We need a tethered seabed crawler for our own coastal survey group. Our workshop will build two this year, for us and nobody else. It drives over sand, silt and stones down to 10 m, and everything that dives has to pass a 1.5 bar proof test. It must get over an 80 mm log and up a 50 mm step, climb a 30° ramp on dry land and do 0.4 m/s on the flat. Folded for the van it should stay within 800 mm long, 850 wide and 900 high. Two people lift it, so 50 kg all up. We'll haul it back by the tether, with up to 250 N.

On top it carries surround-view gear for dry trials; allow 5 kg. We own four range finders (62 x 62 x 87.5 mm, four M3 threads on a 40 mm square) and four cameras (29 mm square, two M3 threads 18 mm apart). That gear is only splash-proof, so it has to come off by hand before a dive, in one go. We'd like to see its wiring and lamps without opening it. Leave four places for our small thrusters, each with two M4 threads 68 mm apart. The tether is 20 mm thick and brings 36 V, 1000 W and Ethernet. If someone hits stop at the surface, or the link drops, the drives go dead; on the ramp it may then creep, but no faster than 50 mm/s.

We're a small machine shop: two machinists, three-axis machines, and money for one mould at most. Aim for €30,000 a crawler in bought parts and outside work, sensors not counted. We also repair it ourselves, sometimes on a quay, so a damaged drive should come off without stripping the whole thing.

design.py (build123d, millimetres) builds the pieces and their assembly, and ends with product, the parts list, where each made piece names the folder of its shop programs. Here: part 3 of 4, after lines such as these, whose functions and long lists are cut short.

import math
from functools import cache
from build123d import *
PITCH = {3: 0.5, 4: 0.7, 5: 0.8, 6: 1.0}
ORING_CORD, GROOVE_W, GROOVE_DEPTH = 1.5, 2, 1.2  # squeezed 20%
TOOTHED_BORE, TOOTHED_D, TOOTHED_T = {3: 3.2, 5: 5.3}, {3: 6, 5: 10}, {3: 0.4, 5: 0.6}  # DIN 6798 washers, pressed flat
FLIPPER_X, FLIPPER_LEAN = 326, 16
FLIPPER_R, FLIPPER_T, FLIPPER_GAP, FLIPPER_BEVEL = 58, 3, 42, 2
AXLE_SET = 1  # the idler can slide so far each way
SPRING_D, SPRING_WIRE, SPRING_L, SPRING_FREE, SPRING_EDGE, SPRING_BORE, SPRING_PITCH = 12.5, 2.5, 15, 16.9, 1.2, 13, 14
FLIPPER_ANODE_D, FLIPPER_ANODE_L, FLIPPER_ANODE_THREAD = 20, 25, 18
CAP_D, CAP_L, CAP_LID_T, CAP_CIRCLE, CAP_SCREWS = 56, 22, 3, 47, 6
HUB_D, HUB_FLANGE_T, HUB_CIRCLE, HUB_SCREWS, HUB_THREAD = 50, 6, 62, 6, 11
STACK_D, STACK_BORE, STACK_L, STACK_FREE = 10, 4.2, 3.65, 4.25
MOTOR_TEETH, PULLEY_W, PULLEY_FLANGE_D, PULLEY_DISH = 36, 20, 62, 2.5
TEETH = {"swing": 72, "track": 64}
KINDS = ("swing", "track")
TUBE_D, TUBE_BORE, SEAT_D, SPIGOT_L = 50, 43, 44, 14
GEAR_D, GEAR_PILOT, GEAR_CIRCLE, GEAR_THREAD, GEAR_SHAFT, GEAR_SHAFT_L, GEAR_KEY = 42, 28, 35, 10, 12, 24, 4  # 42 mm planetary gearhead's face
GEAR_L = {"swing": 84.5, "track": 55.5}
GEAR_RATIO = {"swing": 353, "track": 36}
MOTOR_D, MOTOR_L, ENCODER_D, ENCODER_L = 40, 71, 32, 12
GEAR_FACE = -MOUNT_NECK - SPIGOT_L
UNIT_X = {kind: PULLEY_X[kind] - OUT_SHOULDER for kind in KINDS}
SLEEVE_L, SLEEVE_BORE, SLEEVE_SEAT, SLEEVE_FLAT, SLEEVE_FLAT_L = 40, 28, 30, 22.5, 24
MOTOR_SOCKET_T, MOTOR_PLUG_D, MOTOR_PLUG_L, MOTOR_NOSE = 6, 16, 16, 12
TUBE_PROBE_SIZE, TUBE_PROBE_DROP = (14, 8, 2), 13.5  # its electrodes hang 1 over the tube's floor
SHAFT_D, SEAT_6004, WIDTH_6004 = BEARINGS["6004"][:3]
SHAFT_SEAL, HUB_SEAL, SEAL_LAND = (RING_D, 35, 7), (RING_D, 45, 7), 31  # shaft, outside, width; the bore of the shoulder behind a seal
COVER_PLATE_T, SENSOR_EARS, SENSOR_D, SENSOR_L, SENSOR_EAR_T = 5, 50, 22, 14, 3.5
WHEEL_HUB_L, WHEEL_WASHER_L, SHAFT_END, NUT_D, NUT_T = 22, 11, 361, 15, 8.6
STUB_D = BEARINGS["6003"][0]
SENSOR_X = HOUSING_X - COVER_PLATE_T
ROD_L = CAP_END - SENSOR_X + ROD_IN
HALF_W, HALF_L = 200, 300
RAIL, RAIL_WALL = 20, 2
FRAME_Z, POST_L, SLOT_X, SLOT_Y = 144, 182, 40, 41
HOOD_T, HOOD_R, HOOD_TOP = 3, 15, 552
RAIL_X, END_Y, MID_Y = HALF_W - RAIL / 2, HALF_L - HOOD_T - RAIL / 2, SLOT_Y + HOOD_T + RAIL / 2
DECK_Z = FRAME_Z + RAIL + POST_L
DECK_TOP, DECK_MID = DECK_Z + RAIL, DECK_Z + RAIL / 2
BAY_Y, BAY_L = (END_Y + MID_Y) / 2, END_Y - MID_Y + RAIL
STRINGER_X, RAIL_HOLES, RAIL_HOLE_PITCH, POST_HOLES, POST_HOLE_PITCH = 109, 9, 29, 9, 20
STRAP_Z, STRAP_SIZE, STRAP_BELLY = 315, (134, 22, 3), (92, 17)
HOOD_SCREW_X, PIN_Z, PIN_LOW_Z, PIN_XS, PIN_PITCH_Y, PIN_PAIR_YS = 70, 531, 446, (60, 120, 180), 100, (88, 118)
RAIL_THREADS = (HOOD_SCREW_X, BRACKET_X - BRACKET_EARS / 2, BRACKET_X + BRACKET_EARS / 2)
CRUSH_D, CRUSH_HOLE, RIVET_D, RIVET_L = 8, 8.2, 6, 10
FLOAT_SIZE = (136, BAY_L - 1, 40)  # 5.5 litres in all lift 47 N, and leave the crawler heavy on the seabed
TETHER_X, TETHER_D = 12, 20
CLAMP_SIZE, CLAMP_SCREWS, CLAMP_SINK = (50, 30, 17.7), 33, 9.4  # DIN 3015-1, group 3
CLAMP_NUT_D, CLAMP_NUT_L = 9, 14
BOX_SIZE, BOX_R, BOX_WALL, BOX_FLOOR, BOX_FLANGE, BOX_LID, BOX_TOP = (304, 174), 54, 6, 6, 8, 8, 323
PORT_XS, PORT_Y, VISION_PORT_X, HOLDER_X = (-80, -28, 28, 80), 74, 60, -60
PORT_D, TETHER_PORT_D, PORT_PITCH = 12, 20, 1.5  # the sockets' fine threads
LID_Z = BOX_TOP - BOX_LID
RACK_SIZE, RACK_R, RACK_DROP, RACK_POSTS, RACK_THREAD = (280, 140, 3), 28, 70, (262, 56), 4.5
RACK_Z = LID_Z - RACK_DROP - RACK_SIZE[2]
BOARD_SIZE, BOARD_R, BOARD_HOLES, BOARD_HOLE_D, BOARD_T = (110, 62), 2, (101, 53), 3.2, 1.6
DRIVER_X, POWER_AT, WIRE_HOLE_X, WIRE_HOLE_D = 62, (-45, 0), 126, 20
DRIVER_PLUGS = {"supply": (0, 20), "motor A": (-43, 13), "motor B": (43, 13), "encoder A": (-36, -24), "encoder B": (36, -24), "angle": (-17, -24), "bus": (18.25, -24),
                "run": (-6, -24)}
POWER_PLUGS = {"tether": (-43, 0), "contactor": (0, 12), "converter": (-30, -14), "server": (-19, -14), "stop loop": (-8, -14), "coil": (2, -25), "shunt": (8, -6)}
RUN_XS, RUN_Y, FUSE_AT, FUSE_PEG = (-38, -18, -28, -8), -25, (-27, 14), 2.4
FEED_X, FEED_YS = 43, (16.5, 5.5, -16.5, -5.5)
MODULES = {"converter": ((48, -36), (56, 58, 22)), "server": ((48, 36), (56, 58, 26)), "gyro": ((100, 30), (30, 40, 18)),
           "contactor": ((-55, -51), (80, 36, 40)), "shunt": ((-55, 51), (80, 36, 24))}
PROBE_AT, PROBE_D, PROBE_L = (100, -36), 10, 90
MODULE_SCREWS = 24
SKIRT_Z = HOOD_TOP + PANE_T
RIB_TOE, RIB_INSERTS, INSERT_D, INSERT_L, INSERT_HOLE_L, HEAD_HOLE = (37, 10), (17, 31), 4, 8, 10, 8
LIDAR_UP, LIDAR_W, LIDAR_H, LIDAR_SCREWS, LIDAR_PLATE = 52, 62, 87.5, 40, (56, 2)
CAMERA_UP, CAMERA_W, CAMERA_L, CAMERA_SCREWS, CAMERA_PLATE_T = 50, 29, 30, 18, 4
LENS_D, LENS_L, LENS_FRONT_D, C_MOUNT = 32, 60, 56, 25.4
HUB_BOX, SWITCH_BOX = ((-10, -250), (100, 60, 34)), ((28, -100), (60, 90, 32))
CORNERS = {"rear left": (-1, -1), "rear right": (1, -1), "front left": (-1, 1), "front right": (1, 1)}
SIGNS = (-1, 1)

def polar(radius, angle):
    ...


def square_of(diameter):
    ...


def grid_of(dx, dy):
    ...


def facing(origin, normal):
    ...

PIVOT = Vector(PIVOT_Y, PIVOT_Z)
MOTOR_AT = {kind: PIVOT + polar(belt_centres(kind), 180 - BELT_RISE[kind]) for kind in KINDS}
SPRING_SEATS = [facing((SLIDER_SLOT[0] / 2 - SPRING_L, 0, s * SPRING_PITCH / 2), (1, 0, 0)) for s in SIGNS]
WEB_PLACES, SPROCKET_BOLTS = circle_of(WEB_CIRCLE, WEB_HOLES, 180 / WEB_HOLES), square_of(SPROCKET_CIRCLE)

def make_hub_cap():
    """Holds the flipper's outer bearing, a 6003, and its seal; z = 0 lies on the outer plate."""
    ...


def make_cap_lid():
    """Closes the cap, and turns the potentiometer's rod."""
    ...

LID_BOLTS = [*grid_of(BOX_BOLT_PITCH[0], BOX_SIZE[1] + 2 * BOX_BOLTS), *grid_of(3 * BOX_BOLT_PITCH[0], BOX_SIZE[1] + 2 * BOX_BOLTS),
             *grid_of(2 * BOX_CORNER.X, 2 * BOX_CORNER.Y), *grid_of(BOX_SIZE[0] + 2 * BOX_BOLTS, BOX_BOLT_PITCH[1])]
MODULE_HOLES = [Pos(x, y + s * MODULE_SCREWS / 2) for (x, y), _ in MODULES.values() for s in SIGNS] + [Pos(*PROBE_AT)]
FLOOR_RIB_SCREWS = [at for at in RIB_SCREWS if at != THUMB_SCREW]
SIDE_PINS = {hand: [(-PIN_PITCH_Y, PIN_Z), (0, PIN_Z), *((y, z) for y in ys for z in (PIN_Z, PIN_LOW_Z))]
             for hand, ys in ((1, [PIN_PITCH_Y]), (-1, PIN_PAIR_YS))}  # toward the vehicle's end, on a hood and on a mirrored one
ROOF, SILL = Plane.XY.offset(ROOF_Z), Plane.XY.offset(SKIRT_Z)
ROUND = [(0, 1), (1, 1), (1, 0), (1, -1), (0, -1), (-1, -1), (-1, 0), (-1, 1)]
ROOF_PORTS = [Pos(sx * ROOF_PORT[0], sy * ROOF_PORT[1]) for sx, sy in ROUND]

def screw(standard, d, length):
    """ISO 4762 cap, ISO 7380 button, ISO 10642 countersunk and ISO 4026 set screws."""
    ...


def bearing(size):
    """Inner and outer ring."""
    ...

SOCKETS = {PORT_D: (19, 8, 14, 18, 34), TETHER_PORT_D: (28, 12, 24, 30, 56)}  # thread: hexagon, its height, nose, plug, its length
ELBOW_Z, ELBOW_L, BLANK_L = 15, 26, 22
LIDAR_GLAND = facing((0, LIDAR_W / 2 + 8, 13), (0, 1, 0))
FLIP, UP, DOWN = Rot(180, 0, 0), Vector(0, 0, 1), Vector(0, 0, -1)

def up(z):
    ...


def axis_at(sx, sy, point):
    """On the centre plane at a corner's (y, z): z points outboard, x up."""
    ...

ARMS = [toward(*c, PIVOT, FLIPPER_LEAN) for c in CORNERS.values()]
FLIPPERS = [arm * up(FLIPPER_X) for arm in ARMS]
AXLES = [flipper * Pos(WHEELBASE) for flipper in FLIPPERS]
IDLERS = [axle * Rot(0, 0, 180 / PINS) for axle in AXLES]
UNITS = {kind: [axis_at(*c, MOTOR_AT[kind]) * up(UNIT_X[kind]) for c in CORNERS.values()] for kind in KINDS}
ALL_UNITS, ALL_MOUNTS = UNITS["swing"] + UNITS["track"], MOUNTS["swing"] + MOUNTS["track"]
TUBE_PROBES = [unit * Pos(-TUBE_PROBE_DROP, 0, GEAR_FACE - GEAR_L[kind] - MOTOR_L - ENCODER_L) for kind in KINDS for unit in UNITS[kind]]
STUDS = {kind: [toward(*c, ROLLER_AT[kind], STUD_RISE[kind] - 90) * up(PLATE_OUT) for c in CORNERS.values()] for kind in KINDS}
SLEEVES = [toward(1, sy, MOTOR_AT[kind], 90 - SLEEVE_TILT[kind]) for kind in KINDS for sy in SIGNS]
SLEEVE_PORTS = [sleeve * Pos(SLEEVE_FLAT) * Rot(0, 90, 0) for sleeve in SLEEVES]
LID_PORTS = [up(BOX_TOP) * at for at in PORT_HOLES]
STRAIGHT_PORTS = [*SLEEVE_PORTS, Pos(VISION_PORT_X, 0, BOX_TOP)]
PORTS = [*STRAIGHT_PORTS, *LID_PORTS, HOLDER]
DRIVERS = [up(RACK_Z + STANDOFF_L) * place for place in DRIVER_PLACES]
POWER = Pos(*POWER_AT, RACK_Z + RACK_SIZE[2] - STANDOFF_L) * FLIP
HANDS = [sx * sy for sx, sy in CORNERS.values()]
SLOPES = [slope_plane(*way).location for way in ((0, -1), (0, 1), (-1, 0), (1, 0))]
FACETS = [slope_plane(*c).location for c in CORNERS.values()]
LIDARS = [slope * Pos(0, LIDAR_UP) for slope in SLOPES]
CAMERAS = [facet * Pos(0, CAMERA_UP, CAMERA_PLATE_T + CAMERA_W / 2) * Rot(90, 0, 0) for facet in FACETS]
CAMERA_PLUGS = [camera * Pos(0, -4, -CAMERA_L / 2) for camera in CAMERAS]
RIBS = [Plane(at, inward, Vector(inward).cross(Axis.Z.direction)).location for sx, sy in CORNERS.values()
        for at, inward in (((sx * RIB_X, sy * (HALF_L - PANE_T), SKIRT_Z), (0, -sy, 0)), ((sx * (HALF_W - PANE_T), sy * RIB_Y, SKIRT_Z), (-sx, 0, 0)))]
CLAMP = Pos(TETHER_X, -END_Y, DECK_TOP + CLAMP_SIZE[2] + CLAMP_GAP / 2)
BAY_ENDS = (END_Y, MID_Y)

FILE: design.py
RIVET_NUTS = [*((x, END_Y + RAIL / 2, DECK_MID, 1, 1) for x in RAIL_THREADS), (RAIL_THREADS[-1], MID_Y - RAIL / 2, DECK_MID, 1, -1),
              *((STRINGER_X, y, DECK_TOP, 2, 1) for y in BAY_ENDS), (HALF_W, MID_Y, STRAP_Z, 0, 1)]
WASHER_T = 1.5

# Screws and sockets go in with medium thread locker, except those that touch covers or canopy, which it would craze.
# It and the paste under their heads keep the sea out of the bare threads. What is wet is anodised aluminium, 316, plastic or rubber.
# Four zinc anodes on the inner members guard the chassis: toothed washers bond members, cleats and side plates, the housings and mounts lie in
# bare seats of those plates, and a conductive O-ring in each end of a motor tube bonds it to its mount and sleeve.
# Bearings part each flipper from the chassis, so it has an anode of its own; toothed washers bond that, both plates and the idler's axle.
SCREWS = {  # name: standard, thread, length
    "Deck screw": ("ISO4762", 5, 10), "Swing stud screw": ("ISO10642", 5, 60), "Track stud screw": ("ISO10642", 5, 35), "Axle screw": ("ISO7380", 3, 8),
    "Float screw": ("ISO4762", 4, 50), "Cleat screw": ("ISO7380", 5, 12), "Clutch screw": ("ISO4762", 4, 20), "Wheel screw": ("ISO7380", 4, 16),
    "Strap screw": ("ISO7380", 4, 12), "Frame screw": ("ISO4762", 5, 30), "Member screw": ("ISO7380", 5, 16), "Tie screw": ("ISO7380", 4, 16),
    "Foot screw": ("ISO7380", 3, 12), "Anode screw": ("ISO7380", 5, 20), "Flipper anode screw": ("ISO7380", 5, 16), "Sprocket screw": ("ISO7380", 4, 16),
    "Stay screw": ("ISO7380", 6, 25), "Lug screw": ("ISO7380", 6, 30), "Gearhead screw": ("ISO7380", 4, 25), "Swing flange screw": ("ISO7380", 4, 25),
    "Track flange screw": ("ISO7380", 4, 25), "Pulley screw": ("ISO7380", 4, 10), "Housing screw": ("ISO4762", 5, 70), "Sensor screw": ("ISO4762", 3, 8),
    "Hub screw": ("ISO7380", 4, 12), "Plate screw": ("ISO7380", 3, 10), "Cap screw": ("ISO10642", 3, 30), "Rod screw": ("ISO4026", 3, 4),
    "Box screw": ("ISO4762", 5, 16), "Lid screw": ("ISO7380", 5, 25), "Rack screw": ("ISO7380", 3, 10), "Module screw": ("ISO7380", 3, 8),
    "Heat bar screw": ("ISO7380", 4, 12), "Board screw": ("ISO7380", 3, 6), "Bridge screw": ("ISO4762", 3, 6), "Clamp screw": ("ISO4762", 6, 35),
    "Cover screw": ("ISO7380", 4, 12), "Bracket screw": ("ISO4762", 4, 16), "Thruster screw": ("ISO7380", 4, 8), "Floor screw": ("ISO7380", 3, 10),
    "Lidar screw": ("ISO7380", 3, 8), "Camera screw": ("ISO7380", 3, 10), "Unit screw": ("ISO7380", 3, 8),
}


def within(places, *more):
    """Each further list of places lies within the one before."""
    for inner in more:
        places = [outer * at for outer in places for at in inner]
    return places


def copies(part, *places):
    return [place * part for place in within(*places)]


def screws(name, *places):
    return copies(screw(*SCREWS[name]), *places)


def ends(*points):
    """Places that face out of the vehicle at its corners, for each (x, y, z, axis, way): axis 0 is x, 1 is y, 2 is up; a way of -1 turns them round."""
    return [facing((sx * x, sy * y, z), [(way * sx, 0, 0), (0, way * sy, 0), (0, 0, way)][axis]) for sx, sy in CORNERS.values() for x, y, z, axis, way in points]


# ================================================================ leads
def point(place, x=0, y=0, z=0):
    return (place * Pos(x, y, z)).position


def leaving(place, z):
    """A lead's end on the axis of a plug or gland, and the way that it leaves."""
    return point(place, z=z), point(place, z=z + 1) - point(place, z=z)


def coil(centre, across, high, drift, start, sweep):
    """Points of a hank of spare cable, every 45 degrees; it drifts along its axis as it winds."""
    steps = abs(sweep) // 45
    turns = [polar(1, start + sweep * k / steps) for k in range(steps + 1)]
    return [Vector(centre) + (Vector(across) * t.X + Vector(high) * t.Y) * (1 - 0.07 * (k // 8 % 3)) + Vector(drift) * (k / steps) for k, t in enumerate(turns)]


def lead(d, colour, start, via, end, turn=0):
    """A cable from one end through the points via to the other; turn swings it about z to the vehicle's other end."""
    points = [Vector(p) for p in (start[0], *via, end[0])]
    ways = [Vector(start[1]), *((b - a).normalized() + (c - b).normalized() for a, b, c in zip(points, points[1:], points[2:])), -Vector(end[1])]
    return {"d": d, "finish": f"{colour} rubber",
            "through": [["body", list(p.rotate(Axis.Z, turn)), list(w.normalized().rotate(Axis.Z, turn))] for p, w in zip(points, ways)]}


PLUG_END = {thread: height + length for thread, (_, height, _, _, length) in SOCKETS.items()}

def harness():
    swing, track = (leaving(SLEEVE_PORTS[k], PLUG_END[PORT_D]) for k in (0, 2))
    lid = [leaving(port * facing((0, 0, ELBOW_Z), (1, 0, 0)), ELBOW_L) for port in LID_PORTS[:4]]
    cables = [lead(TETHER_D, "black", ((185, -520, TETHER_D / 2), (0, 1, 0)),
                   [(182, -420, 28), (171, -362, 120), (135, -354, 195), (93, -350, 258), (53, -354, 322), (TETHER_X + 12, -340, 370),
                    *(point(CLAMP, y=k * 0.7 * CLAMP_SIZE[1]) for k in (-1, 0, 1)), (8, -195, 412), (4, -130, 470),
                    (0, -62, 492), (0, -8, 445)], leaving(up(BOX_TOP), PLUG_END[TETHER_PORT_D]))]
    rail = Vector(-42, -END_Y, FRAME_Z + RAIL / 2)
    cables.append(lead(7, "white", (rail + Vector(10, -19, -8), UP),
                       [*coil(rail + Vector(8, 0, 0), (0, -19, 0), UP * 19, (-16, 0, 0), 45, 675), (-41, -312, 128), (-24, -308, 106),
                        (-7, -308, 78), (2, -322, 20)], ((6, -370, 3.5), (0, 1, 0))))  # hauling line
    for turn in (0, 180):
        cables += [
            lead(7, "black", track, [(6, -250, 252), *coil((-40, -268, 222), (80, 0, 0), (0, 0, 46), (0, 26, 0), 90, 1845), (-92, -215, 232), (-72, -190, 275),
                                     (-50, -162, 312), (-31, -128, 335)], lid[1], turn),
            lead(7, "black", swing, [(8, -185, 322), (45, -228, 300), *coil((126, -258, 215), (64, 0, 0), (0, 0, 42), (0, 30, 0), 90, -1980), (70, -215, 200),
                                     (50, -195, 262), (42, -168, 308), (30, -128, 335)], lid[2], turn)]
        for sx, port in zip(SIGNS, (lid[0], lid[3])):
            sensor = leaving(axis_at(sx, -1, PIVOT) * up(SENSOR_X) * FLIP, SENSOR_L)
            cables.append(lead(4, "black", sensor, [(sx * 130, -226, 82), (sx * 108, -208, 140), (sx * 102, -203, 225), (sx * 95, -180, 285), (sx * 84, -138, 329)],
                               port, turn))
        for centre in ((-40, -255, 265), (-40, -255, 179), (126, -243, 254), (126, -243, 176)):  # ties round the hanks
            loop = coil(centre, (0, 20, 0), UP * 9, (3, 0, 0), 0, 360)
            cables.append(lead(2.5, "black", (loop[0], UP), loop[1:-1], (loop[-1], DOWN), turn))
    return cables


def board_plug(board, at):
    return leaving(board * Pos(*at), BOARD_T)


def module_port(name, dx=0, dy=0):
    (x, y), size = MODULES[name]
    return Vector(x + dx, y + dy, RACK_Z - size[2]), DOWN


def from_lid(d, colour, port, board, name):
    socket, plug = leaving(LID_PORTS[port] * FLIP, 12), board_plug(board, DRIVER_PLUGS[name])
    aside = Vector(plug[0].X - socket[0].X, plug[0].Y - socket[0].Y) / 5
    return lead(d, colour, socket, [socket[0] + aside + DOWN * 17, plug[0] - aside + UP * 28], plug)


def motor_leads():
    """Each winds twice round the inside of its tube. It pays out 200, so that it is plugged with the corner drawn off."""
    cables, radius, steps = [], (ENCODER_D + TUBE_BORE) / 4 - 0.4, 16
    for k, (sx, sy) in enumerate(CORNERS.values()):
        for kind in KINDS:
            axis, first = axis_at(sx, sy, MOTOR_AT[kind]), UNIT_X[kind] + GEAR_FACE - GEAR_L[kind] - MOTOR_L - 2
            last = SLEEVE_L / 2 + MOTOR_SOCKET_T + MOTOR_PLUG_L - 3
            turns = [point(axis * Rot(0, 0, 45 * n), min(radius, MOTOR_PLUG_D / 2 + 2 + 3 * (steps - n)), 0, first + (last - first) * n / steps)
                     for n in range(steps + 1)]
            cables.append(lead(4, "red", (turns[0], turns[1] - turns[0]), turns[1:-1], (turns[-1], turns[-2] - turns[-1])))
            probe = leaving(TUBE_PROBES[unit_number(kind, k)] * Pos(TUBE_PROBE_SIZE[0] / 2, 0, -TUBE_PROBE_SIZE[2] / 2) * Rot(0, 90, 0), 0)
            cables.append(lead(1.2, "grey", probe, [], leaving(axis, last + 3)))
            tail = leaving(SLEEVE_PORTS[2 * KINDS.index(kind) + (sy + 1) // 2] * FLIP, 12)
            cables.append(lead(3, "red", leaving(axis * up(SLEEVE_L / 2) * FLIP, 0), [], tail))
    return cables


def corner_wiring():
    cables, under = [], RACK_Z - 52
    for k, (sx, sy) in enumerate(CORNERS.values()):
        end, board = (sy + 1) // 2, DRIVERS[k]
        for port, bridge in ((2 - end, "A"), (1 + end, "B")):
            cables += [from_lid(3, "red", 4 * end + port, board, f"motor {bridge}"), from_lid(2, "grey", 4 * end + port, board, f"encoder {bridge}")]
        cables.append(from_lid(2, "grey", 4 * end + 3 * (sx > 0), board, "angle"))
        supply, feed = board_plug(board, DRIVER_PLUGS["supply"]), board_plug(POWER, (FEED_X, FEED_YS[k]))
        hole = Vector(sx * WIRE_HOLE_X, sy * 4.5, RACK_Z)
        cables.append(lead(4, "red", supply, [supply[0] + Vector(sx * 22, -sy * 2, 32), hole + Vector(-sx * 12, sy * 7, 40), hole + UP * 10, hole + DOWN * 14,
                                              (sx * (WIRE_HOLE_X - 26), sy * 7, under), (feed[0].X + sx * 24, feed[0].Y, under)], feed))
        for name, colour, aside, drop, far in (("bus", "blue", 4, 10, module_port("server", sx * 8, -10 + sy * 4)),
                                               ("run", "yellow", -4, 20, board_plug(POWER, (RUN_XS[k], RUN_Y)))):
            plug, beside = board_plug(board, DRIVER_PLUGS[name]), hole + Vector(sx * aside, 0, 0)
            over = [plug[0] + Vector(sx * 12, -sy * 8, 42), beside + Vector(-sx * 8, sy * 12, 42), beside + UP * 10, beside + DOWN * 14]
            along = [(x, 14 + 3 * n + sy * 4, under - drop) for n, x in enumerate((sx * (WIRE_HOLE_X - 12), sx * (WIRE_HOLE_X - 24), far[0].X + sx * 12))]
            cables.append(lead(2, colour, plug, over + along, far))
    return cables


def round_the_rack(d, colour, start, side, x, via, end):
    """From a socket in the lid, through the heat bar's notch, and down between the rack and the wall."""
    gap, top = side * (RACK_SIZE[1] / 2 + 5.5), LID_Z - 20
    return lead(d, colour, ((*start, BOX_TOP - 12), DOWN), [((start[0] + x) / 2, side * 22, top), (x, gap - side * 18, top - 6), (x, gap, top - 28),
                                                          (x, gap, RACK_Z - 24), *via], end)


def power_wiring():
    plugs, under, deep = {name: board_plug(POWER, at) for name, at in POWER_PLUGS.items()}, RACK_Z - 46, RACK_Z - 66
    poles = lambda name, way: [(plugs[name][0] + Vector(way) * s * 3.6, DOWN) for s in SIGNS]
    cables = [round_the_rack(4, colour, (x, -4), -1, x, [(x - 14, -58, deep + 6), (pole[0].X + 22, pole[0].Y - 12, deep + 6)], pole)
              for colour, x, pole in zip(("red", "black"), (-5, 0), poles("tether", (0, 1, 0)))]
    cables += [lead(4, "red", pole, [(pole[0].X + s * 3, -22, under - 8), (pole[0].X + s * 6, -40, deep + 2)], module_port("contactor", 10 + s * 12))
               for s, pole in zip(SIGNS, poles("contactor", (1, 0, 0)))]
    return cables + [
        round_the_rack(2, "yellow", (5, -4), -1, 5, [(-6, -58, deep - 4), (-46, 0, deep - 4)], plugs["stop loop"]),
        round_the_rack(5, "blue", (0, 5), 1, 0, [(12, 62, under - 6), (24, 58, under - 4)], module_port("server", -14, 20)),  # the tether's Ethernet
        round_the_rack(3, "blue", (VISION_PORT_X - 2, 2), 1, 7, [(26, 66, under - 14), (52, 60, under - 4)], module_port("server", 12, 20)),
        round_the_rack(3, "red", (VISION_PORT_X - 2, -2), -1, 11, [(24, -62, under), (40, -56, under + 4)], module_port("converter", 0, -16)),
        lead(2, "yellow", plugs["coil"], [(-44, 10, under - 26), (-30, -40, under - 26)], module_port("contactor", 30)),
        lead(4, "red", plugs["shunt"], [(-40, 16, under + 4), (-50, 40, under + 4)], module_port("shunt")),
        lead(3, "red", plugs["converter"], [(-62, 8, under - 12), (28, -28, under - 12)], module_port("converter")),
        lead(2, "red", plugs["server"], [(-52, 14, under - 2), (22, 16, under - 2)], module_port("server", -14, -22)),
        lead(3, "grey", module_port("server", 20, 6), [(84, 36, under + 6)], module_port("gyro")),
        lead(2, "grey", ((PROBE_AT[0], PROBE_AT[1] + PROBE_D / 2, RACK_Z - 40), (0, 1, 0)), [(92, -8, under), (74, 10, under + 4)], module_port("server", 20, -22))]


def through_roof(n, way, rise):
    """From a sensor that lies toward way, over and down through the roof's n-th grommet."""
    port = point(ROOF.location * ROOF_PORTS[n])
    return [port + Vector(*way).normalized() * 22 + UP * rise, port + UP * 2, port + DOWN * 12]


def box_port(box, dx, side=1):
    (x, y), size = box
    return (x + dx, y + side * size[1] / 2, SKIRT_Z + size[2] / 2), (0, side, 0)


def vision_leads():
    along = Vector(0, 1, 0)
    camera_ways = [
        [(-100, -185, 650), (-72, -165, 590), (-52, -188, 573)],
        [(112, -190, 660), (85, -168, 598), (42, -186, 574)],
        [(-104, 170, 640), (-80, 40, 572), (-40, -130, 566)],
        [(122, 180, 660), (144, 90, 636), *coil((150, 20, 600), along * 48, UP * 38, (-16, 0, 0), 90, 765), (100, -110, 606), (30, -166, 598), (4, -190, 576)]]
    lidar_ways = [
        ("white", [(8, -216, 676), *coil((-14, -258, 620), (48, 0, 0), UP * 28, (0, 30, 0), 90, 1170), (-30, -150, 610), (-36, -50, 598), (-16, -18, 580),
                   (4, -34, 572)]),
        ("black", [(6, 180, 650), (16, 80, 585)]),
        ("black", [(-95, 10, 660), (-40, 22, 600), (20, -8, 576)]),
        ("green", [(124, 24, 668), *coil((160, 130, 616), along * 44, UP * 28, (-14, 0, 0), 90, -765), (112, 150, 590), (72, 50, 572), (50, -20, 571)])]
    cables = []
    for k, way in enumerate(CORNERS.values()):
        plug = leaving(CAMERA_PLUGS[k] * FLIP, 32)
        cables.append(lead(5, "black", plug, [plug[0] + plug[1] * 26 + UP * 10, *through_roof(ROUND.index(way), way, 20), *camera_ways[k]],
                           box_port(HUB_BOX, (-36, 36, -12, 12)[k])))
    for k, (way, (colour, via)) in enumerate(zip(((0, -1), (0, 1), (-1, 0), (1, 0)), lidar_ways)):
        cables.append(lead(5, colour, leaving(LIDARS[k] * LIDAR_GLAND, 0), [*through_roof(ROUND.index(way), way, 20), *via], box_port(SWITCH_BOX, (-21, -7, 7, 21)[k])))
    hub_side = (HUB_BOX[0][0] + HUB_BOX[1][0] / 2, HUB_BOX[0][1], SKIRT_Z + HUB_BOX[1][2] / 2), (1, 0, 0)
    cables += [lead(4, "grey", box_port(HUB_BOX, 24), [], box_port(SWITCH_BOX, -14, -1)),
               lead(6, "orange", hub_side, [(100, -256, 566), (150, -262, 590), *coil((168, -200, 603), along * 62, UP * 42, (-12, 0, 0), 135, -675),
                                            (140, -250, 630), (110, -170, 652), (76, -50, 630), (VISION_PORT_X, -3, SKIRT_Z + 30),
                                            (VISION_PORT_X, 0, SKIRT_Z + 6), (VISION_PORT_X, 0, HOOD_TOP - 20)],
                    leaving(STRAIGHT_PORTS[-1], PLUG_END[PORT_D]))]
    return cables


# ================================================================ the product's tables
ALU, STAINLESS = "aluminium 6061-T6", "stainless steel 316"
BLACK, PALE, WHITE = "black anodised", "aluminium", "white plastic"
MADE = [
    ("aluminium 6063-T6", PALE, "Bottom rail", "End rail", "Post", "Top rail", "Cross rail", "Stringer"),
    (ALU, BLACK, "Swing stud", "Track stud", "Strap", "Side plate", "Cross member", "Inner member", "Tie rod", "Frame lug", "Stay", "Stay foot",
     "Cleat", "Motor mount", "Nose", "Pivot housing", "Pivot cover", "Inner plate", "Outer plate", "Box lid"),
    (ALU, PALE, "Post plug", "Handle", "Swing tube", "Track tube", "Middle sleeve", "Bearing spacer", "Swing hub", "Hub cap", "Cap lid", "Rack", "Heat bar",
     "Clutch plate", "Thruster bracket", "Lidar plate", "Camera plate"),
    ("aluminium 5052-H32", "white paint", "Box floor", "Box wall", "Box flange"),
    (STAINLESS, "stainless steel", "Output shaft", "Track shaft"),
    ("stainless spring steel 301", "stainless steel", "Steel band"),
    (STAINLESS, "chrome", "Hub sleeve", "Shaft ring", "Wheel washer"),
    (STAINLESS, "stainless steel", "Shaft sleeve", "Sensor rod", "Idler axle", "Idler slider", "Wheel hub", "Sprocket"),
    ("acetal (POM)", "black plastic", "Guide block", "Swing roller", "Track roller", "Drive wheel", "Idler wheel"),
    ("phenolic laminate", "brown plastic", "Clutch lining"),
    ("rubber EPDM", "black rubber", "Track"),
    ("ASA", WHITE, "Hood", "Mirrored hood", "Cover side", "Mirrored cover side", "Cover rim", "Batten"),
    ("foam", "#77736b plastic", "Float"),  # rigid closed-cell PVC foam
    ("PC", "clear", "Canopy floor", "End wall", "Side wall", "End slope", "Side slope", "Corner facet", "Roof", "Rib"),
    ("FR4", "green plastic", "Driver board", "Power board"),
]


def thread(d, start, end, male=False, pitch=None):
    return {"male": male, "d": d, "pitch": pitch or PITCH[d], "from": list(start), "to": list(end)}


def threads(d, places, z0, z1):
    return [thread(d, point(at, z=z0), point(at, z=z1)) for at in places]


def bought(name, finish, material, grams, threads=None):
    return {"bought": name, "finish": finish, "material": material, "grams": grams, **({"threads": threads} if threads else {})}


def gearmotor(kind):
    return f"DC gear motor 48 V 150 W, 40 mm, with planetary gearhead {GEAR_RATIO[kind]}:1 and 32-line encoder"


MODULE_THREADS = threads(3, [Pos(0, s * MODULE_SCREWS / 2) for s in SIGNS], 0, 7)
ORINGS = {"Unit": 41, "Sleeve": 41, "Cover": 39, "Cap": 33, "Tether": 22, "Socket": 14, "Sensor": 14, "Ring": SHAFT_D, "Washer": STUB_D}  # bores
POTENTIOMETER = "endless potentiometer 22 mm, 10 k, IP68, with 6 mm D socket"
PIECES = {name: {"folder": name.lower().replace(" ", "_"), "material": material, "finish": finish} for material, finish, *names in MADE for name in names}
PIECES["Steel band"]["flexible"] = True
PIECES |= {f"Black {name.lower()}": {**PIECES[name], "finish": BLACK} for name in ("Hub cap", "Cap lid")}
PIECES |= {name: {"bought": f"{standard} M{d}x{length}", "finish": "stainless steel", "material": STAINLESS} for name, (standard, d, length) in SCREWS.items()}
PIECES |= {name: {"bought": standard, "finish": "stainless steel", "material": STAINLESS} for name, standard in (
    ("Panel screw", "TAPPING 2.2x9.5"), ("Standoff", "STANDOFF M3x10"), ("Lid nut", "ISO4032 M5"), ("Sprocket nut", "ISO10511 M4"))}
PIECES["Rib insert"] = {"bought": f"INSERT M3x{INSERT_L}"}
PIECES |= {f"{name} washer": bought(f"toothed washer DIN 6798 A {TOOTHED_BORE[d]}", "stainless steel", STAINLESS, grams)
           for name, d, grams in (("Member", 5, 0.25), ("Cleat", 5, 0.25), ("Anode", 5, 0.25), ("Axle", 3, 0.06))}
PIECES["Bridge screw"] |= {"finish": "beige plastic", "material": "PA6-GF30"}  # it insulates
PIECES |= {f"{name} bearing {ring}": {"bought": f"BEARING {size}", "finish": "stainless steel", "material": "stainless steel 420"} for ring in ("inner", "outer")
           for name, size in (("Socket", "6805"), ("Nose", "6904"), ("Pivot", "6004"), ("Cap", "6003"))}  # all 2RS, greased for life
PIECES |= {f"{name} seal": bought(f"rotary shaft seal {shaft} x {outside} x {width}, sprung PTFE lip and excluder lip", "black rubber", "rubber FKM", grams)
           for name, (shaft, outside, width), grams in (("Shaft", SHAFT_SEAL, 7), ("Pivot", SHAFT_SEAL, 7), ("Hub", HUB_SEAL, 14))}
PIECES |= {f"{name} O-ring": {"bought": f"ORING {bore}x{ORING_CORD}", "material": "rubber NBR"} for name, bore in ORINGS.items()}
PIECES |= {
    "Swing gearmotor": bought(gearmotor("swing"), "dark grey paint", "steel", 1020, threads(4, square_of(GEAR_CIRCLE), 0, -GEAR_THREAD)),
    "Track gearmotor": bought(gearmotor("track"), "dark grey paint", "steel", 820, threads(4, square_of(GEAR_CIRCLE), 0, -GEAR_THREAD)),
    "Swing gearmotor shaft": bought(gearmotor("swing"), "steel", "steel", 35),
    "Track gearmotor shaft": bought(gearmotor("track"), "steel", "steel", 35),
    "Crush sleeve": bought("spacer sleeve 5.3 x 8 x 18", "stainless steel", STAINLESS, 4),
    "Rivet nut": bought("flush blind rivet nut M4, for a 6 mm hole", "stainless steel", STAINLESS, 1.2, [thread(4, (0, 0, 0), (0, 0, RIVET_L))]),
    "Clamp nut": bought("flush blind rivet nut M6, for a 9 mm hole", "stainless steel", STAINLESS, 3.5, [thread(6, (0, 0, 0), (0, 0, CLAMP_NUT_L))]),
    "Shaft nut": bought("self-locking bearing nut GUK M15 x 1", "stainless steel", STAINLESS, 15, [thread(NUT_D, (0, 0, 0), (0, 0, NUT_T), pitch=1)]),
    "Anode": bought("zinc anode, disc 36 x 10, for an M5 screw", "zinc", "zinc", 70),
    "Flipper anode": bought("zinc anode, rod 20 x 25, tapped M5", "zinc", "zinc", 53, [thread(5, (0, 0, 0), (0, 0, -FLIPPER_ANODE_THREAD))]),
    "Bonding O-ring": bought(f"conductive O-ring {ORINGS['Unit']} x {ORING_CORD}, silicone filled with nickel and graphite", "grey rubber", "silicone", 0.5),
    "Idler spring": bought(f"compression spring, wire {SPRING_WIRE}, outside {SPRING_D}, free length {SPRING_FREE}, 3.25 active coils, ends ground, "
                           "chamfered outside, preset, 104 N/mm", "stainless steel", STAINLESS, 6),
    "Clutch spring": bought(f"five disc springs DIN 2093 {STACK_D} x {STACK_BORE} x 0.6 in series, free length {STACK_FREE}", "stainless steel", STAINLESS, 1.5),
    "Canopy screw": bought("knurled thumb screw DIN 464 M3 x 12", "stainless steel", STAINLESS, 3.9, [thread(3, (0, 0, 0), (0, 0, -12), True)]),
    "Motor socket": bought("press-in panel socket, 10 pins, keyed, 60 V 10 A", "black plastic", "PBT-GF30", 8),
    "Motor plug": bought("cable plug, 10 pins, keyed, 60 V 10 A", "black plastic", "PBT-GF30", 5),
    "Pulley key": bought("parallel key DIN 6885 AB 6 x 6 x 16", "stainless steel", STAINLESS, 4.4),
    "Shaft key": bought("parallel key DIN 6885 A 6 x 6 x 18", "stainless steel", STAINLESS, 4.7),
    "Wheel key": bought("parallel key DIN 6885 A 5 x 5 x 18", "stainless steel", STAINLESS, 3.4),
    "Pulley washer": bought("washer 4.3 x 24 x 2", "stainless steel", STAINLESS, 7),
    "Float washer": bought("washer 4.3 x 16 x 1.5", "stainless steel", STAINLESS, 2),
    "Motor pulley": bought("timing pulley 5GT, 36 teeth, flanged, bore 18 with keyway", PALE, ALU, 105),
    "Track pulley": bought("timing pulley 5GT, 64 teeth, bore 20 with keyway", PALE, ALU, 235),
    "Swing pulley": bought("timing pulley 5GT, 72 teeth, one flange, hard anodised, web 5 with bore 76", PALE, ALU, 150),
    "Swing belt": bought("high-torque timing belt 680-5GT-15", "black rubber", "rubber CR", 40),
    "Track belt": bought("high-torque timing belt 525-5GT-15", "black rubber", "rubber CR", 30),
    "Potentiometer": bought(POTENTIOMETER, "black plastic", "PBT-GF30", 22),
    "Potentiometer rotor": bought(POTENTIOMETER, "stainless steel", STAINLESS, 5),
    "Idler bush": bought("flanged polymer bush 25 x 28 x 16, for use under water", "beige plastic", "acetal (POM)", 3.4),
    "Lid O-ring": bought("O-ring 265 x 3", "black rubber", "rubber NBR", 8),
    "Socket": bought("wet-mate bulkhead socket M12, 18 pins, with coding pins, 60 V 10 A", "stainless steel", STAINLESS, 30,
                     [thread(PORT_D, (0, 0, 0), (0, 0, -12), True, PORT_PITCH)]),
    "Plug": bought("wet-mate cable plug, 18 pins, keyed, 60 V 10 A", "black plastic", "PA6", 15),
    "Angled plug": bought("wet-mate cable plug, right-angled, 18 pins, keyed, 60 V 10 A", "black plastic", "PA6", 12),
    "Blanking holder": bought("bulkhead stowage post M12, solid, with a keyed nose and no contacts", "stainless steel", STAINLESS, 34,
                           [thread(PORT_D, (0, 0, 0), (0, 0, -12), True, PORT_PITCH)]),
    "Blanking plug": bought("wet-mate blanking plug, keyed", "black plastic", "PA6", 8),
    "Tether socket": bought("wet-mate bulkhead socket M20, power and Ethernet, 60 V 50 A", "stainless steel", STAINLESS, 110,
                            [thread(TETHER_PORT_D, (0, 0, 0), (0, 0, -12), True, PORT_PITCH)]),
    "Tether plug": bought("wet-mate tether plug, keyed, 60 V 50 A", "black plastic", "PA6", 60),
    "Tether clamp": bought("pipe clamp half DIN 3015-1, group 3, 19 mm, ribbed", "black plastic", "PP", 14),
    "Rack post": bought("hexagon spacer M3 x 70, male and female", "stainless steel", STAINLESS, 14,
                        [thread(3, (0, 0, 0), (0, 0, 4), True), thread(3, (0, 0, -RACK_DROP), (0, 0, 8 - RACK_DROP))]),
    "Bridge": bought("H-bridge LMD18200T, 55 V 3 A, 6 A peak", "black plastic", "bakelite", 5),
    "Relay": bought("changeover relay HF118F, 10 A, coil 18 V 0.22 W", "black plastic", "PBT-GF30", 8),
    "Bridge pad": bought("insulating thermal pad 22 x 19 x 0.25", "grey rubber", "silicone", 0.2),
    "Lid pad": bought("self-adhesive thermal gap pad 35 x 10 x 2, 5 W/mK", "grey rubber", "silicone", 2),
    "Converter": bought("isolated DC-DC converter 36 V to 12 V, 100 W, short-circuit proof", "black paint", ALU, 190, MODULE_THREADS),
    "Contactor": bought("DC contactor 48 V 80 A, makes 400 A, with magnetic blow-out and suppressed 36 V 7 W coil", "black plastic", "PBT-GF30", 190, MODULE_THREADS),
    "Shunt regulator": bought("shunt regulator 42 V, 100 W", "black paint", ALU, 130, MODULE_THREADS),
    "Leak probe": bought("water leak probe with two electrodes, 5 V", "black plastic", "PVC", 12, [thread(3, (0, 0, 0), (0, 0, 7))]),
    "Tube probe": bought("self-adhesive water leak probe with two electrodes, 5 V", "black plastic", "PVC", 1),
    "Serial server": bought("Ethernet switch with RS-485 server and alarm input, 36 V 3 W", "blue paint", ALU, 120, MODULE_THREADS),
    "Gyro": bought("attitude sensor, three-axis gyro, 5 V 0.5 W", "orange plastic", "ABS", 30, MODULE_THREADS),
    "Grommet": bought("slit cable grommet 6 x 20 x 2", "black rubber", "rubber EPDM", 2.5),
    "Range finder": bought("scanning laser range finder UTM-30LX-EW, 12 V 8 W", "black plastic", "PC", 210, threads(3, grid_of(LIDAR_SCREWS, LIDAR_SCREWS), 0, 6)),
    "Camera": bought("C-mount USB camera 29 x 29 x 30, 5 V 3 W", "light grey paint", ALU, 45,
                     [thread(C_MOUNT, (0, 0, CAMERA_L / 2 + 6), (0, 0, CAMERA_L / 2 + 1), pitch=0.794),
                      *(thread(3, (0, -CAMERA_W / 2, s * CAMERA_SCREWS / 2), (0, 5 - CAMERA_W / 2, s * CAMERA_SCREWS / 2)) for s in SIGNS)]),
    "Lens": bought("fisheye lens 185 degrees, C-mount", "black paint", ALU, 140, [thread(C_MOUNT, (0, 0, 0), (0, 0, -4), True, 0.794)]),
    "Camera plug": bought("USB 3 micro-B plug", "light grey plastic", "PVC", 5),
    "Camera hub": bought("USB 3 camera hub with Ethernet extender, 12 V 15 W", WHITE, "ABS", 160, MODULE_THREADS),
    "Network switch": bought("Ethernet switch, 5 ports with 12 V feed, 3 W", "light grey plastic", "ABS", 150, MODULE_THREADS),
}


def of(piece, k, each=1):
    """The copies of a piece that belong to the k-th corner, unit or board."""
    return [f"{piece}-{k * each + n + 1}" for n in range(each)]


def one(piece, k, each=1, n=0):
    return of(piece, k, each)[n]


def every(piece, count):
    return of(piece, 0, count)


SOCKET_NAMES = every("Socket", len(PORTS) - 1) + ["Blanking holder-1"]
PLUGS = every("Plug", len(STRAIGHT_PORTS)) + every("Angled plug", len(LID_PORTS)) + ["Blanking plug-1"]


def unit_number(kind, k):
    return k + len(CORNERS) * KINDS.index(kind)


def cap_parts(k):
    return ["Black hub cap-1", "Black cap lid-1"] if k == 1 else [one(piece, max(k - 1, 0)) for piece in ("Hub cap", "Cap lid")]


def wheels(k):
    """The drive wheel and the idler, each as its inner half, sprocket, outer half, screws and nuts."""
    return [[one(name, k, 2), one("Sprocket", w), one(name, k, 2, 1), *(of(f"Sprocket {piece}", w, len(SPROCKET_BOLTS)) for piece in ("screw", "nut"))]
            for name, w in (("Drive wheel", k), ("Idler wheel", k + len(CORNERS)))]


def nose_ring(u):
    """A drive unit's seal ring and its O-ring, which are counted after those of the pivots."""
    return [one("Shaft ring", 2 * len(CORNERS) + u), one("Ring O-ring", 3 * len(CORNERS) + u)]


def hood_name(k):
    return ("Hood-1", "Mirrored hood-1", "Mirrored hood-2", "Hood-2")[k]


def side_parts(k):
    """A cover's side and its screws, which are counted after those of the battens."""
    first = len(CORNERS) * len(PIN_XS) + sum(len(SIDE_PINS[hand]) for hand in HANDS[:k])
    return (("Cover side-1", "Mirrored cover side-1", "Mirrored cover side-2", "Cover side-2")[k],
            [one("Panel screw", first + n) for n in range(len(SIDE_PINS[HANDS[k]]))])


def bodies():
    found = {"body": ["Bottom rail-1"]}
    for k, corner in enumerate(CORNERS):
        drive, idler = ([*stack, *bolts, *nuts] for *stack, bolts, nuts in wheels(k))
        found[f"{corner} flipper"] = [
            *(one(p, k) for p in ("Swing hub", "Swing pulley", "Clutch plate", "Inner plate", "Outer plate", "Idler axle", "Steel band", "Track",
                                  "Flipper anode", "Flipper anode screw", "Anode washer", "Cap bearing outer", "Sensor rod", "Rod screw", "Potentiometer rotor")),
            *cap_parts(k), one("Pivot bearing outer", k, 3, 2), one("Hub seal", k), *of("Pivot seal", k, 3)[1:], one("Cap O-ring", k),
            *(name for p in ("Hub screw", "Clutch screw", "Clutch spring") for name in of(p, k, HUB_SCREWS)),
            *(name for p in ("Guide block", "Clutch lining", "Idler spring") for name in of(p, k, 2)),
            *of("Plate screw", k, 8), *of("Axle screw", k, 4), *of("Axle washer", k, 4), *of("Cap screw", k, CAP_SCREWS)]
        found[f"{corner} wheel"] = [
            *(one(p, k) for p in ("Track shaft", "Track pulley", "Shaft key", "Wheel key", "Wheel hub", "Wheel washer", "Washer O-ring", "Cap bearing inner",
                                  "Shaft nut", "Shaft sleeve", "Hub sleeve")),
            *of("Pivot bearing inner", k, 3), *of("Shaft ring", k, 2), *of("Ring O-ring", k, 3), *drive, *of("Wheel screw", k, 4)]
        found[f"{corner} slider"] = [one("Idler slider", k)]
        found[f"{corner} idler"] = [*idler, *of("Idler bush", k, 2)]
        for kind in KINDS:
            u = unit_number(kind, k)
            found[f"{corner} {kind} output"] = [one(f"{kind.title()} gearmotor shaft", k), *nose_ring(u), *(one(p, u) for p in (
                "Output shaft", "Socket bearing inner", "Nose bearing inner", "Pulley key", "Motor pulley", "Pulley washer", "Pulley screw"))]
            found[f"{corner} {kind} roller"] = [one(f"{kind.title()} roller", k)]
    return found


def joints():
    found = []
    for k, (corner, (sx, sy)) in enumerate(CORNERS.items()):
        pivot, forward = list(FLIPPERS[k].position), [-1, 0, 0]
        found += [
            {"name": f"{corner} swing", "type": "hinge", "on": "body", "moves": f"{corner} flipper", "at": pivot, "axis": [-sy, 0, 0], "range": [-180, 180]},
            {"name": f"{corner} track", "type": "hinge", "on": f"{corner} flipper", "moves": f"{corner} wheel", "at": pivot, "axis": forward},
            {"name": f"{corner} tensioner", "type": "slide", "on": f"{corner} flipper", "moves": f"{corner} slider", "at": list(AXLES[k].position),
             "axis": list(normal(AXLES[k] * Rot(0, 90, 0))), "range": [-AXLE_SET, 0]},
            {"name": f"{corner} idler", "type": "hinge", "on": f"{corner} slider", "moves": f"{corner} idler", "at": list(IDLERS[k].position), "axis": forward},
            *({"name": f"{corner} {kind} motor", "type": "hinge", "on": "body", "moves": f"{corner} {kind} output", "at": list(UNITS[kind][k].position),
               "axis": forward} for kind in KINDS),
            *({"name": f"{corner} {kind} roller", "type": "hinge", "on": "body", "moves": f"{corner} {kind} roller", "at": list(STUDS[kind][k].position),
               "axis": forward} for kind in KINDS)]
    return found


def stops():
    """The springs hold the idler against the band; sand or a knock pushes it back, as far as the end of the slider's slot."""
    return [{"joint": f"{corner} tensioner", "at": at, "between": pair} for k, corner in enumerate(CORNERS)
            for at, pair in ((-AXLE_SET, [one("Idler slider", k), one("Idler axle", k)]), (0, [one("Idler wheel", k, 2), one("Steel band", k)]))]


def springs():
    return [{"copy": name, "from": [f"{corner} flipper", list(point(AXLES[k] * seat))], "to": [f"{corner} slider", list(point(AXLES[k] * seat, z=SPRING_L))]}
            for k, corner in enumerate(CORNERS) for name, seat in zip(of("Idler spring", k, 2), SPRING_SEATS)]


def couples():
    found = []
    for k, corner in enumerate(CORNERS):
        found += [{"follows": f"{corner} {kind} motor", "drive": f"{corner} {kind}", "belt": one(f"{kind.title()} belt", k),
                   "between": [one("Motor pulley", unit_number(kind, k)), one(f"{kind.title()} pulley", k)]} for kind in KINDS]
        found.append({"follows": f"{corner} idler", "drive": f"{corner} track", "belt": one("Steel band", k),
                      "between": [one("Sprocket", k + len(CORNERS)), one("Sprocket", k)]})
    return found


MOTOR_RPM = 4500
# N m. A comparator on the driver board chops the swing's current at 1.7 A, and the track's at 6 A, which the controller allows for 0.2 s
# before it falls back to 3 A. That limits only what a motor gives; what the ground forces on a swing is limited by its clutch.
# On four stretched flipper tips each swing holds 21 N m. Rocking on two, or landing from a step, it gives way at 45 until the others bear.
RATINGS = {"swing": (30, 45), "track": (8.7, 17)}


def drives():
    """The track's belt runs past the swing axis, so its motor turns with the swing too."""
    return [{"joint": f"{corner} {kind}", "by": [one(f"{kind.title()} gearmotor", k), one(f"{kind.title()} gearmotor shaft", k)],
             "rated": RATINGS[kind][0], "peak": RATINGS[kind][1], "speed": round(6 * MOTOR_RPM / GEAR_RATIO[kind] * MOTOR_TEETH / TEETH[kind]),
             "brake": False, **({"with": f"{corner} swing"} if kind == "track" else {})} for k, corner in enumerate(CORNERS) for kind in KINDS]


def joins():
    welds = [["Box floor-1", "Box wall-1"], ["Box wall-1", "Box flange-1"]]  # TIG, like the frame
    cemented, pressed = [["Heat bar-1", pad] for pad in every("Lid pad", 2)], []
    crimped = [["Cross rail-1", name] for name in every("Clamp nut", 2)]
    for k, (sx, sy) in enumerate(CORNERS.values()):
        side, end, posts = (sx + 1) // 2, (sy + 1) // 2, of("Post", k, 2)
        outer, inner = (one("Cross rail", n) for n in ((0, 1), (3, 2))[end])
        welds += [[one("Bottom rail", side), one("End rail", end)], [one("End rail", end), one("Handle", k)],
                  *([one("Bottom rail", side), post] for post in posts), *map(list, zip(posts, of("Post plug", k, 2))),
                  *([one(p, n), rail] for rail in (outer, inner) for p, n in (("Top rail", k), ("Stringer", side)))]
        crimped += map(list, zip((outer, outer, outer, inner, outer, inner, posts[1]), of("Rivet nut", k, len(RIVET_NUTS))))
        walls, slopes = [one("End wall", end), one("Side wall", side)], [one("End slope", end), one("Side slope", side)]
        cemented += [[hood_name(k), one("Cover rim", k)], walls, *([one("Corner facet", k), other] for other in (*walls, *slopes, "Roof-1")),
                     *map(list, zip(walls, of("Rib", k, 2)))]
        pressed += [[one("Swing hub", k), one("Pivot bearing outer", k, 3, 2)], *map(list, zip(of("Idler wheel", k, 2), of("Idler bush", k, 2))),
                    [one("Swing hub", k), one("Hub seal", k)], *map(list, zip((one("Pivot housing", k), one("Swing hub", k), cap_parts(k)[0]), of("Pivot seal", k, 3)))]
        cemented += [[one(f"{kind.title()} gearmotor", k), one("Tube probe", unit_number(kind, k))] for kind in KINDS]
    cemented += [[one(f"{way} slope", n), other] for way in ("End", "Side") for n in range(2) for other in (one(f"{way} wall", n), "Roof-1")]
    for u in range(len(ALL_UNITS)):
        pressed += [*([one("Output shaft", u), one(f"{name} bearing inner", u)] for name in ("Socket", "Nose")), [one("Nose", u), one("Shaft seal", u)],
                    [one("Middle sleeve", u // 2), one("Motor socket", u)]]
    # Plugs are pushed on by hand, and held by their own seals and latches
    pressed += [*map(list, zip(SOCKET_NAMES, PLUGS)), ["Tether socket-1", "Tether plug-1"], *([one("Camera", k), one("Camera plug", k)] for k in range(4))]
    pressed += [[one("Motor socket", u), one("Motor plug", u)] for u in range(len(ALL_UNITS))]
    pressed += [[one("Rib", n), insert] for n in range(len(RIBS)) for insert in of("Rib insert", n, 2)]  # hot
    pressed += [["Rack-1", standoff] for standoff in every("Standoff", 20)]  # their heads are clinched into the sheet
    return [*([*pair, "weld"] for pair in welds), *([*pair, "glue"] for pair in cemented), *([*pair, "press"] for pair in pressed),
            *([*pair, "crimp"] for pair in crimped),
            *([one("Track", k), one("Steel band", k), "overmould"] for k in range(4)),
            *([one("Driver board", k), chip, "solder"] for k in range(4) for chip in of("Bridge", k, 2) + of("Relay", k, 2))]


def put(names, way=None, travel=30, **how):
    return {"put": [names] if isinstance(names, str) else names, **({"from": list(way), "travel": travel} if way else {}), **how}


def aside(name, steps, way=None, travel=30, **how):
    """A group that is built on the bench, and then put in."""
    return [{"group": name, "steps": steps}, put(f"@{name}", way, travel, **how)]


def rings(name, k, each=1, n=0):
    return [one(f"{name} bearing {ring}", k, each, n) for ring in ("inner", "outer")]


def normal(place):
    return leaving(place, 0)[1]


def seal_steps(ring, oring, seal, way, travel):
    """O-ring and ring go against their bearing, and the seal slides over the ring's cone with its back first."""
    return [put(name, way, travel) for name in (oring, ring, seal)]


def unit_steps(kind, k, out):
    u, title = unit_number(kind, k), kind.title()
    tube_seal, nose_seal = of("Unit O-ring", u, 2)
    nose = [put(one("Output shaft", u)), put(rings("Socket", u), -out, 30), put(rings("Nose", u), out, 45),
            *aside(f"sealed nose {u + 1}", [put(one("Nose", u)), put(nose_seal, -out, 20)], out, 65), *seal_steps(*nose_ring(u), one("Shaft seal", u), out, 35)]
    return [put(one("Motor mount", u)), put(tube_seal, -out, 12), put(one("Bonding O-ring", u), -out, 8),
            put([one(f"{title} gearmotor", k), one(f"{title} gearmotor shaft", k)], -out), put(of("Gearhead screw", u, 4), out, 50),
            put(one("Tube probe", u), -out, 10), *aside(f"nose {u + 1}", nose, out, 45), put(one(f"{title} tube", k), -out, 220)]

def corner_steps(k, out):
    """A side plate with its pivot and both drive units. With its flipper, it comes off again as one, after five screws and three plugs."""
    pivot = [put(one("Pivot housing", k)), put(rings("Pivot", k, 3, 1), -out, 65), put(one("Bearing spacer", k), -out, 50),
             put(one("Shaft sleeve", k), -out, 50), put(rings("Pivot", k, 3), -out), put(one("Track shaft", k), -out, 190),
             *aside(f"pivot cover {k + 1}", [put(one("Pivot cover", k)), put(one("Cover O-ring", k), out, 8)], -out),
             *seal_steps(one("Shaft ring", k, 2), one("Ring O-ring", k, 3), one("Pivot seal", k, 3), out, 130)]
    return [put(one("Side plate", k)), *aside(f"pivot {k + 1}", pivot, -out, 130), put(of("Housing screw", k, 4), -out, 75),
            *aside(f"track unit {k + 1}", unit_steps("track", k, out), -out, 40), put(of("Track flange screw", k, 4), out),
            *aside(f"swing unit {k + 1}", unit_steps("swing", k, out), out, 240), put(of("Swing flange screw", k, 4), out)]


def plate_steps(k, out):
    """The four screws that set a corner's height: two into the inner member, and two through the cleat."""
    return [*(put(of(piece, k, 2), out) for piece in ("Member washer", "Member screw")),
            *(put(of(piece, k, 4)[2:], -out, 15) for piece in ("Cleat washer", "Cleat screw"))]


def pulley_steps(kind, k, out):
    u, title = unit_number(kind, k), kind.title()
    return [put(one("Pulley key", u), UP, 10), *(put(one(piece, u), out) for piece in ("Motor pulley", "Pulley washer", "Pulley screw")),
            *aside(f"{kind} tensioner {k + 1}", [put(one(f"{title} stud", k)), put(one(f"{title} roller", k), -out, 55)], out, 60),
            put(one(f"{title} stud screw", k), out, 65), put(one(f"{title} belt", k), in_place="wound")]


def wheel_steps(out, first, *rest):
    """The halves are bolted together on a mandrel."""
    return [put(first), *(put(names, out) for names in rest[:-1]), put(rest[-1], -out)]


def arm_steps(k, out, tip):
    """The swing hub with its seals and clutch, and the inner plate with all that stands on it."""
    orings, (inner, outer) = of("Ring O-ring", k, 3), of("Clutch lining", k, 2)
    slider = [put(one("Idler axle", k)), put(of("Idler spring", k, 2), tip, 20), put(one("Idler slider", k), out, 45)]
    return [put(one("Swing hub", k)), put(rings("Pivot", k, 3, 2), -out), *seal_steps(one("Shaft ring", k, 2, 1), orings[1], one("Hub seal", k), -out, 15),
            *seal_steps(one("Hub sleeve", k), orings[2], one("Pivot seal", k, 3, 1), out, 15),
            *(put(names, -out) for names in (outer, one("Swing pulley", k), inner, one("Clutch plate", k), of("Clutch spring", k, HUB_SCREWS),
                                             of("Clutch screw", k, HUB_SCREWS))),
            put(one("Inner plate", k), out), put(of("Hub screw", k, HUB_SCREWS), out), put([*of("Guide block", k, 2), one("Flipper anode", k)], out),
            *aside(f"slider {k + 1}", slider, out), put([*of("Axle washer", 2 * k, 2), one("Anode washer", k)], -out),
            put([*of("Plate screw", 2 * k, 4), *of("Axle screw", 2 * k, 2), one("Flipper anode screw", k)], -out)]


def flipper_steps(k, out):
    """The idler's slider is cocked in a vice, and its wire is pulled once the outer plate is on."""
    tip, (cap, lid), (drive, idler) = normal(ARMS[k] * Rot(0, 90, 0)), cap_parts(k), wheels(k)
    driver = [*wheel_steps(out, *drive), put(one("Wheel hub", k), -out), put(of("Wheel screw", k, 4), out)]
    follower = [*wheel_steps(out, *idler), *(put(name, out * s) for name, s in zip(of("Idler bush", k, 2), SIGNS))]
    sealed = [put(cap), put(rings("Cap", k), out, 35), *seal_steps(one("Wheel washer", k), one("Washer O-ring", k), one("Pivot seal", k, 3, 2), -out, 15)]
    rod = [put(lid), put(one("Cap O-ring", k), -out, 12), put(one("Sensor rod", k), -out), put(one("Rod screw", k), tip, 10)]
    return [put(one("Shaft key", k), tip, 10), put(one("Track pulley", k), out, 120), *pulley_steps("track", k, out),
            *aside(f"arm {k + 1}", arm_steps(k, out, tip), out, 100), *pulley_steps("swing", k, out), put(one("Wheel key", k), tip, 10),
            *aside(f"wheel {k + 1}", driver, out, 60), *aside(f"idler {k + 1}", follower, out, 50),
            put(one("Steel band", k), in_place="wound"), put(one("Track", k), in_place="wound"), put(one("Outer plate", k), out),
            put(of("Axle washer", 2 * k + 1, 2), out), put([*of("Plate screw", 2 * k + 1, 4), *of("Axle screw", 2 * k + 1, 2)], out),
            *aside(f"cap {k + 1}", sealed, out, 35), put(one("Shaft nut", k), out),
            *aside(f"rod {k + 1}", rod, out, ROD_L + 5), put(of("Cap screw", k, CAP_SCREWS), out, 35), put(one("Sensor O-ring", k), -out, 15),
            put([one("Potentiometer", k), one("Potentiometer rotor", k)], -out, 20), put(of("Sensor screw", k, 2), -out, 12)]


def socket_steps(n):
    return [put(name, normal(PORTS[n]), 15) for name in (one("Socket O-ring", n), SOCKET_NAMES[n])]


def sleeve_steps(n):
    """The motors' plugs go on with their leads drawn out of the tubes."""
    seals, across = of("Sleeve O-ring", n, 2) + of("Bonding O-ring", len(CORNERS) + n, 2), Vector(1, 0, 0)
    return [put(one("Middle sleeve", n)), *(put(seal, across * s, 12) for seal, s in zip(seals, 2 * SIGNS)), *socket_steps(n),
            *(put(name, across * s, 20) for piece in ("Motor socket", "Motor plug") for name, s in zip(of(piece, n, 2), SIGNS))]


def box_steps():
    rack = [put("Rack-1"), put(every("Standoff", 16), DOWN, 12), put(of("Standoff", 4, 4), UP, 12),
            put(["Converter-1", "Serial server-1", "Gyro-1", "Contactor-1", "Shunt regulator-1", "Leak probe-1"], DOWN),
            put(every("Module screw", len(MODULE_HOLES)), UP), put("Heat bar-1", UP), put(every("Heat bar screw", 2), DOWN), put(every("Lid pad", 2), UP),
            put("Power board-1", DOWN), put(of("Board screw", 4, 4), DOWN)]
    for k, (_, sy) in enumerate(CORNERS.values()):
        board = [put(one("Driver board", k)), put(of("Bridge", k, 2) + of("Relay", k, 2), UP)]
        rack += [put(of("Bridge pad", k, 2), Vector(0, sy, 0), 10), *aside(f"driver {k + 1}", board, UP, 70),
                 put(of("Board screw", k, 4), UP, 10), put(of("Bridge screw", k, 2), Vector(0, sy, 0), 10)]
    lid = [put("Box lid-1"), put("Tether O-ring-1", UP), put("Tether socket-1", UP),
           *(step for n in range(len(SLEEVES), len(PORTS)) for step in socket_steps(n)),
           put(every("Rack post", 4), DOWN), *aside("rack", rack, DOWN, 80), put(every("Rack screw", 4), DOWN)]
    nuts = [put(one("Lid nut", n), path=[list(DOWN * 12), list(at.position.normalized() * 40)]) for n, at in enumerate(LID_BOLTS)]
    return [put("Box floor-1"), put("Box wall-1", UP), put("Box flange-1", UP), put("Lid O-ring-1", UP),
            *aside("lid", lid, UP, 175), put(every("Lid screw", len(LID_BOLTS)), UP), *nuts]


def deck_steps():
    steps = [put("Stringer-1"), put(every("Cross rail", 4), UP), put("Stringer-2", DOWN), put(every("Top rail", 4), UP), put(every("Clamp nut", 2), UP, 20)]
    for k, (_, sy) in enumerate(CORNERS.values()):
        nuts = of("Rivet nut", k, len(RIVET_NUTS))
        steps += [put(nuts[:3], Vector(0, sy, 0), 15), put(nuts[3], Vector(0, -sy, 0), 15), put(nuts[4:6], UP, 15)]
    return steps


def canopy_steps():
    steps = [put("Roof-1"), *(put(name, normal(place)) for name, place in zip([*every("End slope", 2), *every("Side slope", 2), *every("Corner facet", 4)], SLOPES + FACETS)),
             *(put(one("End wall", n), Vector(0, s, 0)) for n, s in enumerate(SIGNS)), *(put(one("Side wall", n), Vector(s, 0, 0)) for n, s in enumerate(SIGNS)),
             put(every("Rib", 8), DOWN, 100), put(every("Rib insert", 16), DOWN, 12), put(every("Grommet", 8), UP, 8)]
    for k, (slope, facet) in enumerate(zip(SLOPES, FACETS)):
        view = normal(CAMERAS[k])
        steps += [put(one("Range finder", k), normal(slope)), put(one("Lidar plate", k), -normal(slope), 10), put(of("Lidar screw", k, 4), -normal(slope), 12),
                  put(one("Camera plate", k), normal(facet)), put(one("Camera", k), normal(facet)), put(of("Camera screw", k, 2), -normal(facet), 12),
                  put(one("Lens", k), view), put(one("Camera plug", k), -view, 10)]
    floor = [put("Canopy floor-1"), put("Grommet-9", UP, 8), put(["Camera hub-1", "Network switch-1"], UP), put(every("Unit screw", 4), DOWN)]
    return [*steps, *aside("canopy floor", floor, DOWN, 50), put(every("Floor screw", len(CORNERS) * len(FLOOR_RIB_SCREWS)), DOWN, 15)]


def cover_steps(k, sx, sy):
    outward, across, (side, side_screws) = Vector(0, sy, 0), Vector(sx, 0, 0), side_parts(k)
    cover = [put(hood_name(k)), put(one("Batten", k), -outward), put(of("Panel screw", k, len(PIN_XS)), outward, 15), put(one("Cover rim", k), across)]
    return [*aside(f"cover {k + 1}", cover, UP, 100), put(one("Cover screw", k, 2), outward), put(one("Cover screw", k, 2, 1), -outward, 12),
            put(one("Thruster bracket", k), outward), put([*of("Bracket screw", k, 2), *of("Thruster screw", k, 2)], outward),
            put(side, across), put(side_screws, across, 15)]


def order():
    across = {s: Vector(s, 0, 0) for s in SIGNS}
    steps = [put("Bottom rail-1"), put("End rail-1", Vector(0, -1, 0)), put("End rail-2", Vector(0, 1, 0)), put("Bottom rail-2", across[1]),
             put(every("Post", 8), UP), put(every("Post plug", 8), UP),
             *(put(of("Handle", end, 2), Vector(0, sy, 0)) for end, sy in enumerate(SIGNS)), put(every("Crush sleeve", 12), UP),
             put(every("Inner member", 2), DOWN, 70), put(every("Frame lug", 4), DOWN), put(every("Frame screw", 12), UP, 35),
             *(put(of(piece, end, 2), Vector(0, sy, 0)) for end, sy in enumerate(SIGNS) for piece in ("Anode", "Anode screw"))]
    for side, sx in enumerate(SIGNS):
        steps += [put([of("Rivet nut", k, len(RIVET_NUTS))[-1] for k in (side, side + 2)], across[sx], 15), put(one("Strap", side), across[sx]),
                  put([one("Strap screw", k) for k in (side, side + 2)], across[sx])]
    steps += [*aside("box", box_steps(), UP, 220), put(every("Box screw", 4), UP, 20)]
    for end, sy in enumerate(SIGNS):
        left, right, outward = 2 * end, 2 * end + 1, Vector(0, sy, 0)
        stays = [put(one("Cross member", end)), put(of("Stay foot", end, 2), outward), put(of("Foot screw", end, 8), outward), put(of("Stay", end, 2), outward),
                 put(of("Stay screw", end, 2), -outward, 30), put(of("Cleat", end, 2), -outward),
                 *(put(of(piece, left, 4)[:2] + of(piece, right, 4)[:2], -outward, 15) for piece in ("Cleat washer", "Cleat screw"))]
        steps += [*aside(f"member {end + 1}", stays, DOWN, 50), put(of("Lug screw", end, 2), outward, 35),
                  *aside(f"corner {left + 1}", corner_steps(left, across[-1]), across[-1], 240),
                  *plate_steps(left, across[-1]), put(one("Tie rod", end), across[1], 480), put(one("Tie screw", left), across[-1])]
        for n in (end, 2 + end):
            steps += aside(f"sleeve {n + 1}", sleeve_steps(n), across[1], 25)
        steps += [*aside(f"corner {right + 1}", corner_steps(right, across[1]), across[1], 240),
                  *plate_steps(right, across[1]), put(one("Tie screw", right), across[1])]
    for k, (sx, _) in enumerate(CORNERS.values()):
        steps += flipper_steps(k, across[sx])
    steps += [*(put(plug, normal(port), 15) for plug, port in zip(PLUGS, PORTS)), *aside("deck", deck_steps(), UP, 60), put(every("Deck screw", 8), UP),
              put("Tether plug-1", UP), put("Tether clamp-1", UP), put("Tether clamp-2", UP), put(every("Clamp screw", 2), UP, 40),
              put(every("Float", 4), UP), put(every("Float washer", 8), UP), put(every("Float screw", 8), UP, 55)]
    for k, corner in enumerate(CORNERS.values()):
        steps += cover_steps(k, *corner)
    return [*steps, *aside("canopy", canopy_steps(), UP, 100), put(every("Canopy screw", len(CORNERS)), DOWN, 15)]


def pose(rear, front, run):
    return {"roll": run, **{f"{corner} swing": front if sy > 0 else rear for corner, (_, sy) in CORNERS.items()}}


STRETCHED, FOLDED = 90 - FLIPPER_LEAN, -90 - FLIPPER_LEAN
SHOW = [{"move": pose(STRETCHED, 30, 200), "seconds": 1.5}, {"move": pose(STRETCHED, STRETCHED, 450), "seconds": 1},
        {"move": pose(FOLDED, FOLDED, 450), "seconds": 2.5}, {"move": pose(0, 0, 0), "seconds": 2}]


if __name__ == "__main__":
    inner_6004, outer_6004 = bearing("6004")
    inner_6003, outer_6003 = bearing("6003")
    inner_6805, outer_6805 = bearing("6805")
    inner_6904, outer_6904 = bearing("6904")
    cap, lid = make_hub_cap(), make_cap_lid()
    pale, dark = [ARMS[0], *ARMS[2:]], [ARMS[1]]
    rails = [(-END_Y, 0), (-MID_Y, 180), (MID_Y, 0), (END_Y, 180)]
    plate_faces = [Rot(180, 0, 0) * up(FLIPPER_GAP / 2), up(FLIPPER_GAP / 2)]
    hood_at = Pos(0, BAY_Y, DECK_Z)
    float_tops = ends(*((STRINGER_X, y, DECK_TOP + FLOAT_SIZE[2], 2, 1) for y in BAY_ENDS))
